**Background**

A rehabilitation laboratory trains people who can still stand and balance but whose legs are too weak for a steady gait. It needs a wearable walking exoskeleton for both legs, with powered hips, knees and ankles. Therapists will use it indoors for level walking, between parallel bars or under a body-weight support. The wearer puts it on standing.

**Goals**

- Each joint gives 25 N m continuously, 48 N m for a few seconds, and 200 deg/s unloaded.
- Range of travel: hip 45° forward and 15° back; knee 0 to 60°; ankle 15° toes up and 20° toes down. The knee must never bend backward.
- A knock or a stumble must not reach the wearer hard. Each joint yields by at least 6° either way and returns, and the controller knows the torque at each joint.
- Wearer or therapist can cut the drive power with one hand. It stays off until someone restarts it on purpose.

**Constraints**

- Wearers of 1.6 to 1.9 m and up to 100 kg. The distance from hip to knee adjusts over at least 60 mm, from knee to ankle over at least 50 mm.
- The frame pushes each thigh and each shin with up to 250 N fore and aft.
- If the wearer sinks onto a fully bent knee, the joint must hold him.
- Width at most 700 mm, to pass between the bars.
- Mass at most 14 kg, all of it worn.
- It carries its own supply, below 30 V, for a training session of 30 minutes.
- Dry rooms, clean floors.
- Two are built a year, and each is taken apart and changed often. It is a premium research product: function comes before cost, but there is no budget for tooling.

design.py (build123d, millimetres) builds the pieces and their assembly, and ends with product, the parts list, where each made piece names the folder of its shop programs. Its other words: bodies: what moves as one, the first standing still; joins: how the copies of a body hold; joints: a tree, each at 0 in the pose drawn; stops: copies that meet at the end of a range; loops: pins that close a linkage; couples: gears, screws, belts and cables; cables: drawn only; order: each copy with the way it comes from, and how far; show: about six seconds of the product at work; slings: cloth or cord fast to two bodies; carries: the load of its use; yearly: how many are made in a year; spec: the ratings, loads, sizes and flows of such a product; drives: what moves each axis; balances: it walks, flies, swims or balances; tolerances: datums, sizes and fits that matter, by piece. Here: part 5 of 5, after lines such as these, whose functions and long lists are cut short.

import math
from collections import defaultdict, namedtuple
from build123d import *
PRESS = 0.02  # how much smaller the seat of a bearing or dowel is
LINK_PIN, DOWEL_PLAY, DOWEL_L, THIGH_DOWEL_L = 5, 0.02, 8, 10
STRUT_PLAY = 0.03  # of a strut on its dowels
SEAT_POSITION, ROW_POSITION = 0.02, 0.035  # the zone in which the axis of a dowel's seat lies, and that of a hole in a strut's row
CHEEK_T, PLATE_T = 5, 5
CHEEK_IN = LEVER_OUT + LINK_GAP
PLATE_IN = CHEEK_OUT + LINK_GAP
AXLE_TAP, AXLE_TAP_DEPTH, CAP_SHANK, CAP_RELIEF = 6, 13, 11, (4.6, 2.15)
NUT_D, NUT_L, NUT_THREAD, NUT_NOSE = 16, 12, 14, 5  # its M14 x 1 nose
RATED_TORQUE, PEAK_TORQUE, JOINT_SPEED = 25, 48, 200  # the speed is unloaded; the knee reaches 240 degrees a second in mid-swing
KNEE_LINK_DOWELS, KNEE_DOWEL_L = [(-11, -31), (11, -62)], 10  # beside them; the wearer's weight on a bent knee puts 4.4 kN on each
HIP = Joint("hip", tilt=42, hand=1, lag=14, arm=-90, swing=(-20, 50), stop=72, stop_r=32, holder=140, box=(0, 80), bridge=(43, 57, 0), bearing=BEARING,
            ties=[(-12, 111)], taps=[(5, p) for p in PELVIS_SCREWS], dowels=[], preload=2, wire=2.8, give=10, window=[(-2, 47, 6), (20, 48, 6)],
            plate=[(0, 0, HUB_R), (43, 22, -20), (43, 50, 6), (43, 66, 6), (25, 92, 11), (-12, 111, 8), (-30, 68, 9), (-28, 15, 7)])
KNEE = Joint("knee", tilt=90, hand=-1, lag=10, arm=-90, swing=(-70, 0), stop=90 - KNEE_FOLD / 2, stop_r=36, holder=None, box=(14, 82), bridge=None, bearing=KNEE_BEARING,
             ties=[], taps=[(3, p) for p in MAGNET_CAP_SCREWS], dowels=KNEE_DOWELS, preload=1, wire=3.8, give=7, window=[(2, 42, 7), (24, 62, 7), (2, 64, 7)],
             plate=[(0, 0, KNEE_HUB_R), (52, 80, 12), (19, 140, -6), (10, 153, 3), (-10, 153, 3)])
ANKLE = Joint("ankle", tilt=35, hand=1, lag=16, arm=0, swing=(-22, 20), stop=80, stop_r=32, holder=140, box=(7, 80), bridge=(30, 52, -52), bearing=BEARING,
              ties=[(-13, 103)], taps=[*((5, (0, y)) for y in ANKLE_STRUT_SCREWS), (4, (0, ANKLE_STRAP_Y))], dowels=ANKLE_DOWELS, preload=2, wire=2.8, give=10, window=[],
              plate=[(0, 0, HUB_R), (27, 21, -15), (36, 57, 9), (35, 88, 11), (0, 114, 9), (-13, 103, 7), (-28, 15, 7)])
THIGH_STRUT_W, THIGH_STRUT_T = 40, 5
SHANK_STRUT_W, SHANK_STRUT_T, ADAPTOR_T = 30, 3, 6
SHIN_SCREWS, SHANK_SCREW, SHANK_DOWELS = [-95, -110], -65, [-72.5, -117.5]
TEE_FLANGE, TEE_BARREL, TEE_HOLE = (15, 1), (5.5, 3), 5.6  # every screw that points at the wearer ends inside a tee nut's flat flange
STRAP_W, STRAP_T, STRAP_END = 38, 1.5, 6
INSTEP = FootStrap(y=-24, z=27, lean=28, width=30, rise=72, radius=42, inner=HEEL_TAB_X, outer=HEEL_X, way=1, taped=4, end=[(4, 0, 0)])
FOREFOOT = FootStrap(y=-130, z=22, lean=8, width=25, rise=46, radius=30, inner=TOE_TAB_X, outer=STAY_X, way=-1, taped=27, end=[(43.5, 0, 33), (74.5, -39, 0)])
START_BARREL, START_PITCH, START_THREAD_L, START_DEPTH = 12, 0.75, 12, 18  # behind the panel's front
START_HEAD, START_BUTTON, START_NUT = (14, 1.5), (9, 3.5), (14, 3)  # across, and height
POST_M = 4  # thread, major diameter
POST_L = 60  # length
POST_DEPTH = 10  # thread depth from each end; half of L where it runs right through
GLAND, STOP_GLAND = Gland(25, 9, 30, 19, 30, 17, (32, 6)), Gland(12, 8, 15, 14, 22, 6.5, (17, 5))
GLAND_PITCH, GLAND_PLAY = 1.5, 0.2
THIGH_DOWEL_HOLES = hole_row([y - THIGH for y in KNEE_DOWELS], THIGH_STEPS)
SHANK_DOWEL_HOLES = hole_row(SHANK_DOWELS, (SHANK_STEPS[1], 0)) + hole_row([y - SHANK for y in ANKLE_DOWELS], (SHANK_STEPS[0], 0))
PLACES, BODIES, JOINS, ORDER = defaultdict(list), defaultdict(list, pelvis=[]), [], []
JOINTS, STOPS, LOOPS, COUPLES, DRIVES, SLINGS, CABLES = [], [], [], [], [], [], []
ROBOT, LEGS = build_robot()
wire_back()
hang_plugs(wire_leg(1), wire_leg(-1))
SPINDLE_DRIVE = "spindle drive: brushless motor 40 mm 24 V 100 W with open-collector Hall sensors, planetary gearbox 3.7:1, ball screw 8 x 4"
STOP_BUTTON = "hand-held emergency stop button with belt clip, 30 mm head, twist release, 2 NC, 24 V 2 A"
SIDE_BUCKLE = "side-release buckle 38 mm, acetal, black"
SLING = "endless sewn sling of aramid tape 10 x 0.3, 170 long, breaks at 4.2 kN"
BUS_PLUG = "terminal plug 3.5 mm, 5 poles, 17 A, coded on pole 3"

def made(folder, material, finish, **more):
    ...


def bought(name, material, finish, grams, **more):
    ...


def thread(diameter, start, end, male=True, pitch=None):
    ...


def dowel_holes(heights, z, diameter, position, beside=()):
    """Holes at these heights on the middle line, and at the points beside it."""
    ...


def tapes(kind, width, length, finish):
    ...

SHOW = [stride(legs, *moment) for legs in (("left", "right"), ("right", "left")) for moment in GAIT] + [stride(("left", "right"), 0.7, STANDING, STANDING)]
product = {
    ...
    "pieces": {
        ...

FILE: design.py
        "Axle cap": made("axle_cap", "stainless steel 303", "stainless steel", threads=[thread(AXLE_TAP, -CAP_RELIEF[1], -CAP_SHANK)]),
        "Axle spacer": made("axle_spacer", "stainless steel 303", "stainless steel"),
        "Magnet cap": made("magnet_cap", "aluminium 6061-T6", "#a8261f paint"),
        "Encoder holder": made("encoder_holder", "PETG", "#a8261f plastic"),
        "Knee encoder holder": made("knee_encoder_holder", "PETG", "#a8261f plastic"),
        "Encoder cover": made("encoder_cover", "PETG", "#a8261f plastic"),
        "Box": made("box", "PETG", "black plastic"),
        "Leg box": made("leg_box", "PETG", "black plastic"),
        "Box lid": made("box_lid", "PETG", "black plastic"),
        "Joint board": made("joint_board", "FR4", "green plastic"),
        "Leg board": made("leg_board", "FR4", "green plastic"),
        "Power board": made("power_board", "FR4", "green plastic"),
        "Thigh strut": made("thigh_strut", "aluminium 7075-T6", "dark grey paint"),
        "Shank strut": made("shank_strut", "spring steel", "zinc steel"),
        "Shank adaptor": made("shank_adaptor", "aluminium 7075-T6", "aluminium"),
        "Left thigh shell": made("left_thigh_shell", "ABS", "#262626 plastic"),
        "Right thigh shell": made("right_thigh_shell", "ABS", "#262626 plastic"),
        "Left thigh liner": made("left_thigh_liner", "foam", "black foam"),
        "Right thigh liner": made("right_thigh_liner", "foam", "black foam"),
        "Shin shell": made("shin_shell", "ABS", "#262626 plastic"),
        "Shin liner": made("shin_liner", "foam", "black foam"),
        "Thigh strap": made("thigh_strap", "fabric", "black fabric"),
        "Shin strap": made("shin_strap", "fabric", "black fabric"),
        "Thigh tongue": made("thigh_tongue", "fabric", "black fabric"),
        "Shin tongue": made("shin_tongue", "fabric", "black fabric"),
        "Strap tail": made("strap_tail", "fabric", "black fabric"),
        "Strap drop": made("strap_drop", "fabric", "black fabric"),
        "Thigh arm": made("thigh_arm", "aluminium 6061-T6", "#2e2c2a paint"),
        "Shin arm": made("shin_arm", "aluminium 6061-T6", "#2e2c2a paint"),
        "Red thigh tag": made("thigh_tag", "PETG", "#b0301e plastic"),
        "Blue thigh tag": made("thigh_tag", "PETG", "#2560a8 plastic"),
        "Shin tag": made("shin_tag", "PETG", "#b0301e plastic"),
        "Clamp plate": made("clamp_plate", "aluminium 5052-H32", "aluminium"),
        "Strap knob": made("strap_knob", "acetal (POM)", "black plastic"),
        "Strap anchor": made("strap_anchor", "ABS", "#1c2338 plastic"),
        "Ankle strap": made("ankle_strap", "fabric", "black fabric"),
        "Pull tab": made("pull_tab", "fabric", "#9db52c fabric"),
        "Left foot plate": made("left_foot_plate", "stainless steel 420", "stainless steel"),
        "Right foot plate": made("right_foot_plate", "stainless steel 420", "stainless steel"),
        "Tread": made("tread", "rubber", "black rubber"),
        "Instep strap": made("instep_strap", "fabric", "white fabric"),
        "Forefoot strap": made("forefoot_strap", "fabric", "#d8c410 fabric"),
        "Hip spacer": made("hip_spacer", "aluminium 7075-T6", "aluminium"),
        "Pelvic arm": made("pelvic_arm", "aluminium 6061-T6", "aluminium"),
        "Back plate": made("back_plate", "aluminium 7075-T6", "black paint"),
        "Back pad": made("back_pad", "foam", "black foam"),
        "Upper back pad": made("upper_back_pad", "foam", "black foam"),
        "Back case": made("back_case", "aluminium 5052-H32", "black paint"),
        "Left case end": made("left_case_end", "aluminium 5052-H32", "black paint"),
        "Right case end": made("right_case_end", "aluminium 5052-H32", "black paint"),
        "Battery pad": made("battery_pad", "foam", "black foam"),
        "Battery cradle": made("battery_cradle", "PETG", "black plastic"),
        "Belt": made("belt", "fabric", "#1e1e1e fabric"),
        "Waist strap": made("waist_strap", "fabric", "black fabric"),
        "Waist adjuster": made("waist_adjuster", "fabric", "black fabric"),
        "Shoulder strap": made("shoulder_strap", "fabric", "black fabric"),
        "Shoulder web": made("shoulder_web", "fabric", "black fabric"),
        "Clamp bar": made("clamp_bar", "stainless steel 304", "stainless steel"),
        "Motor": bought(SPINDLE_DRIVE, "steel", "stainless steel", 165),
        "Motor rotor": bought(SPINDLE_DRIVE, "steel", "bright steel", 55),
        "Gearhead": bought(SPINDLE_DRIVE, "steel", "blackened steel", 85),
        "Thrust housing": bought(SPINDLE_DRIVE, "steel", "stainless steel", 65),
        "Ball screw": bought(SPINDLE_DRIVE, "bearing steel", "bright steel", 85),
        "Ball nut": bought(SPINDLE_DRIVE, "bearing steel", "bright steel", 18, threads=[thread(NUT_THREAD, 0, -NUT_NOSE)]),
        "Bearing outer ring": {"bought": "BEARING 6901"},
        "Bearing inner ring": {"bought": "BEARING 6901"},
        "Knee bearing outer ring": {"bought": "BEARING 6201"},
        "Knee bearing inner ring": {"bought": "BEARING 6201"},
        "Bush": bought("flanged composite bush 6 x 8 x 4, flange 12", "mild steel strip with sintered bronze and PTFE lining", "tin-plated steel", 1.1),
        "Stop buffer": bought("polyurethane tube 14 x 9.7, 33 long", "TPU", "#b9ab9c plastic", 3),
        "Spring": bought("die spring ISO 10243 25 x 32, blue, 118 N/mm", "spring steel", "#22356e paint", 38),
        "Knee spring": bought("die spring ISO 10243 25 x 32, yellow, 374 N/mm", "spring steel", "#b8960c paint", 48),
        "Cord": bought(SLING, "fabric", "#c8b45a fabric", 1.2),
        "Knee cord": bought(SLING, "fabric", "#c8b45a fabric", 1.2),
        "Trunnion pin": {"bought": "ISO2338 6x10"},
        "Limit pin": {"bought": "ISO2338 6x8"},
        "Roller pin": bought("hardened dowel pin 4 m6 x 24, steel, ISO 8734", "bearing steel", "bright steel", 2.3),
        "Lever dowel": bought("hardened dowel pin 4 m6 x 32, steel, ISO 8734", "bearing steel", "bright steel", 3.1),
        "Cheek dowel": bought("hardened dowel pin 4 m6 x 40, steel, ISO 8734", "bearing steel", "bright steel", 3.9),
        "Seat pin": bought("hardened dowel pin 4 m6 x 16, steel, ISO 8734", "bearing steel", "bright steel", 1.5),
        "Cord pin": bought("hardened dowel pin 3 m6 x 22, steel, ISO 8734", "bearing steel", "bright steel", 1.2),
        "Thigh dowel": {"bought": "ISO2338 5x10"},
        "Knee dowel": bought("hardened dowel pin 5 m6 x 10, steel, ISO 8734", "bearing steel", "bright steel", 1.5),
        "Shank dowel": {"bought": "ISO2338 5x8"},
        "Spring pin": bought("slotted spring pin ISO 8752 5 x 14, heavy duty", "spring steel", "blackened steel", 1.3),
        **tapes("Thigh", STRAP_W, 138, "black fabric"),
        **tapes("Shin", STRAP_W, 109, "black fabric"),
        **tapes("Ankle", STRAP_W, 111, "black fabric"),
        **tapes("Instep", INSTEP.width, 95, "white fabric"),
        **tapes("Forefoot", FOREFOOT.width, 105, "#d8c410 fabric"),
        "Magnet": bought("encoder magnet 6 x 2.5, NdFeB N35H, diametrically magnetised", "neodymium", "chrome", 0.53),
        "Magnetic scale": bought("magnetic scale segment 24 x 6 x 1, two tracks for an absolute reading, on a radius of 42", "ferrite", "dark grey plastic", 0.5),
        "Encoder": bought("magnetic angle encoder module 19 x 19, 14 bit, PWM output, 5 V 15 mA", "FR4", "green plastic", 2),
        "Deflection sensor": bought("absolute magnetic encoder read head, two tracks, SSI output, 5 V 20 mA", "aluminium", "grey steel", 3),
        "Motor socket": bought("plug-in terminal header 3.5 mm, 8 poles, 17 A, coded on poles 2, 4, 6 and 8", "PA6", "#c9781c plastic", 2.2),
        "Bus socket": bought("plug-in terminal header 3.5 mm, 5 poles, 17 A, coded on pole 3", "PA6", "#c9781c plastic", 1.4),
        "Feed socket": bought("plug-in terminal header 5.08 mm, 5 poles, 24 A", "PA6", "#c9781c plastic", 2.3),
        "Computer socket": bought("plug-in terminal header 3.5 mm, 9 poles, 17 A, coded on the odd poles", "PA6", "#c9781c plastic", 2.5),
        "Service socket": bought("plug-in terminal header 3.5 mm, 3 poles, 17 A", "PA6", "#c9781c plastic", 0.9),
        "Panel socket": bought("plug-in terminal header 3.5 mm, 4 poles, 17 A, coded on poles 2 and 3", "PA6", "#c9781c plastic", 1.2),
        "Motor plug": bought("terminal plug 3.5 mm, 8 poles, 17 A, coded on poles 2, 4, 6 and 8", "PA6", "#6a9a55 plastic", 5.5),
        "Bus plug": bought(f"{BUS_PLUG}, orange", "PA6", "#c9781c plastic", 3.5),
        "Green bus plug": bought(f"{BUS_PLUG}, green", "PA6", "#6a9a55 plastic", 3.5),
        "Feed plug": bought("keyed terminal plug 5.08 mm, 5 poles, 24 A", "PA6", "#6a9a55 plastic", 8),
        "Computer plug": bought("terminal plug 3.5 mm, 9 poles, 17 A, coded on the odd poles", "PA6", "#6a9a55 plastic", 6.2),
        "Sensor plug": bought("JST PH header with its keyed plug, 6 poles", "PA6", "white plastic", 0.6),
        "Computer": bought("single-board computer 86 x 55 with CAN controller (3.3 V TX and RX) and wireless link, 5 V 2.5 W", "FR4", "black plastic", 40),
        "Battery": bought("lithium-ion battery pack 22.2 V 4.5 Ah, 40 A and 70 A for seconds, with protection board, balancer, charge leads and thermistor", "lithium cell", "#2b4f9e plastic", 640),
        "Charge fuse": bought("in-line fuse holder for a cable, with a 5 x 20 ceramic fuse, 3.15 A", "PA6", "black plastic", 5),
        "Stop button body": bought(STOP_BUTTON, "pa6", "black plastic", 42),
        "Stop button head": bought(STOP_BUTTON, "pa6", "red plastic", 6),
        "Service plug": bought("keyed terminal plug 3.5 mm, 3 poles, 17 A", "PA6", "#6a9a55 plastic", 2.1),
        "Panel plug": bought("terminal plug 3.5 mm, 4 poles, 17 A, coded on poles 2 and 3", "PA6", "#6a9a55 plastic", 2.8),
        "Loose plug": bought("keyed terminal plug 3.5 mm, 3 poles, 17 A", "PA6", "#c9781c plastic", 2.1),
        "Loop plug": bought("cable plug, 2 poles, with a blanking mate on a white tether", "PA6", "white plastic", 3),
        "Cable tie": bought("nylon tie, 3.6 wide, drawn round a loom", "PA6", "black plastic", 0.3),
        "Loom sleeve": bought("silicone sleeve 14 x 10.6, 44 long", "silicone", "white plastic", 3.3),
        "Battery plug": bought("XT60 board connector with its keyed plug, 60 A", "PA6", "yellow plastic", 8),

        "Spare plug": bought("JST SM cable plug, 3 poles", "PA6", "black plastic", 1),
        "Main switch": {"bought": "SWITCH rocker"},
        "Start button": bought("momentary stainless button for a 12.2 mm hole, 24 V 2 A", "stainless steel 304", "stainless steel", 5.8, threads=[thread(START_BARREL, 0, -START_THREAD_L, pitch=START_PITCH)]),
        "Start button nut": bought("thin nut M12 x 0.75", "brass", "nickel", 1.1, threads=[thread(START_BARREL, 0, START_NUT[1], male=False, pitch=START_PITCH)]),
        "Charge socket": {"bought": "JACK 5.5x2.1"},
        "Socket nut": {"bought": "ISO4035 M8x1"},
        "Gland": bought("nylon gland M25 x 1.5 with a multi-hole seal", "pa6", "black plastic", 19, threads=[thread(GLAND.d, 0, -GLAND.thread, pitch=GLAND_PITCH)]),
        "Gland nut": bought("nylon back nut M25 x 1.5", "pa6", "black plastic", 2.8, threads=[thread(GLAND.d, 0, GLAND.nut[1], male=False, pitch=GLAND_PITCH)]),
        "Stop gland": bought("nylon gland M12 x 1.5", "pa6", "black plastic", 3.5, threads=[thread(STOP_GLAND.d, 0, -STOP_GLAND.thread, pitch=GLAND_PITCH)]),
        "Stop gland nut": bought("nylon back nut M12 x 1.5", "pa6", "black plastic", 0.8, threads=[thread(STOP_GLAND.d, 0, STOP_GLAND.nut[1], male=False, pitch=GLAND_PITCH)]),
        "Buckle socket": bought(SIDE_BUCKLE, "pom", "black plastic", 6.4),
        "Buckle plug": bought(SIDE_BUCKLE, "pom", "black plastic", 5.6),
        "Strap slide": bought("sew-on ladder lock for 38 mm webbing, acetal, black", "pom", "black plastic", 5),
        "Case post": bought("hexagon standoff M4 x 60, female-female, 7 across flats, aluminium", "aluminium", "aluminium", 6.3, threads=[thread(POST_M, 0, POST_DEPTH, male=False), thread(POST_M, POST_L, POST_L - POST_DEPTH, male=False)]),
        "Standoff": {"bought": "STANDOFF M3x10"},
        "Insert": {"bought": "INSERT M4x6"},
        "Tee nut M4": bought("low tee nut M4 x 4 with four prongs, flange 15, steel", "steel", "zinc steel", 1.5, threads=[thread(4, TEE_FLANGE[1], -TEE_BARREL[1], male=False)]),
        "Washer M4": {"bought": "ISO7089 M4"},
        "Washer M5": {"bought": "ISO7089 M5"},
        "Washer M6": {"bought": "ISO7089 M6"},
        "Large washer M4": bought("large or penny washer ISO7093 M4, 12 x 1, zinc steel", "steel", "zinc steel", 0.8),
        "Thin nut M4": {"bought": "ISO4035 M4"},
        "Lock nut M5": {"bought": "ISO7040 M5"},
        "Lock nut M6": {"bought": "ISO7040 M6"},
        "Button screw M3x6": {"bought": "ISO7380 M3x6", "finish": "zinc steel"},
        "Button screw M3x8": {"bought": "ISO7380 M3x8", "finish": "zinc steel"},
        "Button screw M3x20": {"bought": "ISO7380 M3x20", "finish": "zinc steel"},
        "Button screw M3x25": {"bought": "ISO7380 M3x25", "finish": "zinc steel"},
        "Button screw M4x6": {"bought": "ISO7380 M4x6", "finish": "zinc steel"},
        "Button screw M4x8": {"bought": "ISO7380 M4x8", "finish": "zinc steel"},
        "Button screw M4x10": {"bought": "ISO7380 M4x10", "finish": "zinc steel"},
        "Button screw M4x12": {"bought": "ISO7380 M4x12", "finish": "zinc steel"},
        "Button screw M4x20": {"bought": "ISO7380 M4x20", "finish": "zinc steel"},
        "Button screw M5x8": {"bought": "ISO7380 M5x8", "finish": "zinc steel"},
        "Button screw M5x14": {"bought": "ISO7380 M5x14", "finish": "zinc steel"},
        "Button screw M5x16": {"bought": "ISO7380 M5x16", "finish": "zinc steel"},
        "Button screw M5x20": {"bought": "ISO7380 M5x20", "finish": "zinc steel"},
        "Button screw M5x25": {"bought": "ISO7380 M5x25", "finish": "zinc steel"},
        "Button screw M6x25": {"bought": "ISO7380 M6x25", "finish": "zinc steel"},
        "Cap screw M3x35": {"bought": "ISO4762 M3x35", "finish": "blackened steel"},
        "Cap screw M4x12": {"bought": "ISO4762 M4x12", "finish": "blackened steel"},
        "Cap screw M4x16": {"bought": "ISO4762 M4x16", "finish": "blackened steel"},
        "Sunk screw M4x10": {"bought": "ISO10642 M4x10", "finish": "zinc steel"},
        "Sunk screw M4x12": {"bought": "ISO10642 M4x12", "finish": "zinc steel"},
        "Sunk screw M4x16": {"bought": "ISO10642 M4x16", "finish": "zinc steel"},
    },
    "tolerances": {"Thigh strut": dowel_holes(THIGH_DOWEL_HOLES, THIGH_STRUT_T / 2, LINK_PIN + STRUT_PLAY, ROW_POSITION),
                   "Shank strut": dowel_holes(SHANK_DOWEL_HOLES, SHANK_STRUT_T / 2, LINK_PIN + STRUT_PLAY, ROW_POSITION),
                   "Shank adaptor": dowel_holes(SHANK_DOWELS, ADAPTOR_T / 2, LINK_PIN - PRESS, SEAT_POSITION, KNEE_LINK_DOWELS),
                   "Knee inner cheek": dowel_holes([], -CHEEK_IN - CHEEK_T / 2, LINK_PIN + STRUT_PLAY, SEAT_POSITION, KNEE_LINK_DOWELS),
                   **{f"{side} {joint.name} plate": dowel_holes(joint.dowels, hand * (PLATE_IN + PLATE_T / 2), LINK_PIN - PRESS, SEAT_POSITION)
                      for joint in (KNEE, ANKLE) for side, hand in (("Right", 1), ("Left", -1))}},
    "bodies": dict(BODIES),
    "joins": JOINS,
    "joints": JOINTS,
    "stops": STOPS,
    "loops": LOOPS,
    "couples": COUPLES,
    "drives": DRIVES,
    "slings": SLINGS,
    # Rails, all from the battery (22.2 V, 4.5 Ah, 40 A and 70 A for seconds) through its XT60 plug and the 60 A fuse on the power board:
    #   motors    22.2 V, 31 A with all six at their rating, 60 A for a second: two 70 A relays in series, then a fuse for each loom, and its brown and blue wires
    #     hip     10 A at most: 15 A fuse, 17 A plugs, 1.5 mm2
    #     leg     20 A at most: 25 A fuse, 24 A plugs, 2.5 mm2 to the leg's box; from there knee and ankle each have a 15 A fuse, 17 A plugs and 1.5 mm2
    #   logic     22.2 V, 2 A: fuse and main switch, then in the sleeves, beside the CAN pair, to every box
    #   computer  5 V, 2 A: from the logic rail, in the grey lead with CAN TX and RX, the lines that work precharge and relays, and three that watch them
    #   sensors   5 V, 1 A and 3.3 V, and gate drive 12 V, from the logic rail: on each joint board, which so can brake its motor after a stop
    # A 25.2 V, 2 A charger feeds the pack's own protection board through the socket in the case's left end, a 3.15 A fuse and leads of 0.34 mm2.
    # The computer's CAN transceiver is on the power board. The bus runs from ankle to ankle, where a switch on each board puts in its 120 ohms; the others hang on short stubs.
    # At each of the six joints, all on the board in its box:
    #   motor (5.2 A rated, 10 A peak, measured both ways) and Hall sensors: three half bridges, and three inputs with pull-up and filter, by the black lead and the 8-pole plug
    #   joint encoder and deflection sensor, both absolute: a grey lead each, through the lid to the sensor plug
    # The 8-pole plug serves the motors only. Every 5-pole plug of one pitch has the same poles, so that a swap does no harm.
    # Each of the stop button's two contacts feeds one relay's coil, by the black lead and the 3-pole plug, and either cuts the motor rail.
    # A latch keeps it cut until the start button is pressed. The computer then charges the rail through a small relay, a resettable fuse and 22 ohms,
    # and closes the main relays only if the rail comes up; with its two lines low the rail is dead. There are no brakes and no fan.
    "cables": CABLES,
    "order": ORDER + ROBOT.steps,
    "carries": [{"on": ["Left foot plate-1", "Right foot plate-1"], "newtons": 1000}],  # the wearer
    "balances": True,  # it walks, but it is the wearer who keeps the balance
    "show": SHOW,
    "spec": {"grams": 14000, "volts": 22.2,
             "loads": [*({"joint": f"left {joint.name} spring", "newton_metres": PEAK_TORQUE} for joint in (HIP, KNEE, ANKLE)),
                       *({"on": pad, "newtons": 250, "way": [0, -1, 0]} for pad in ("Blue thigh tag-1", "Shin tag-1"))]},
}
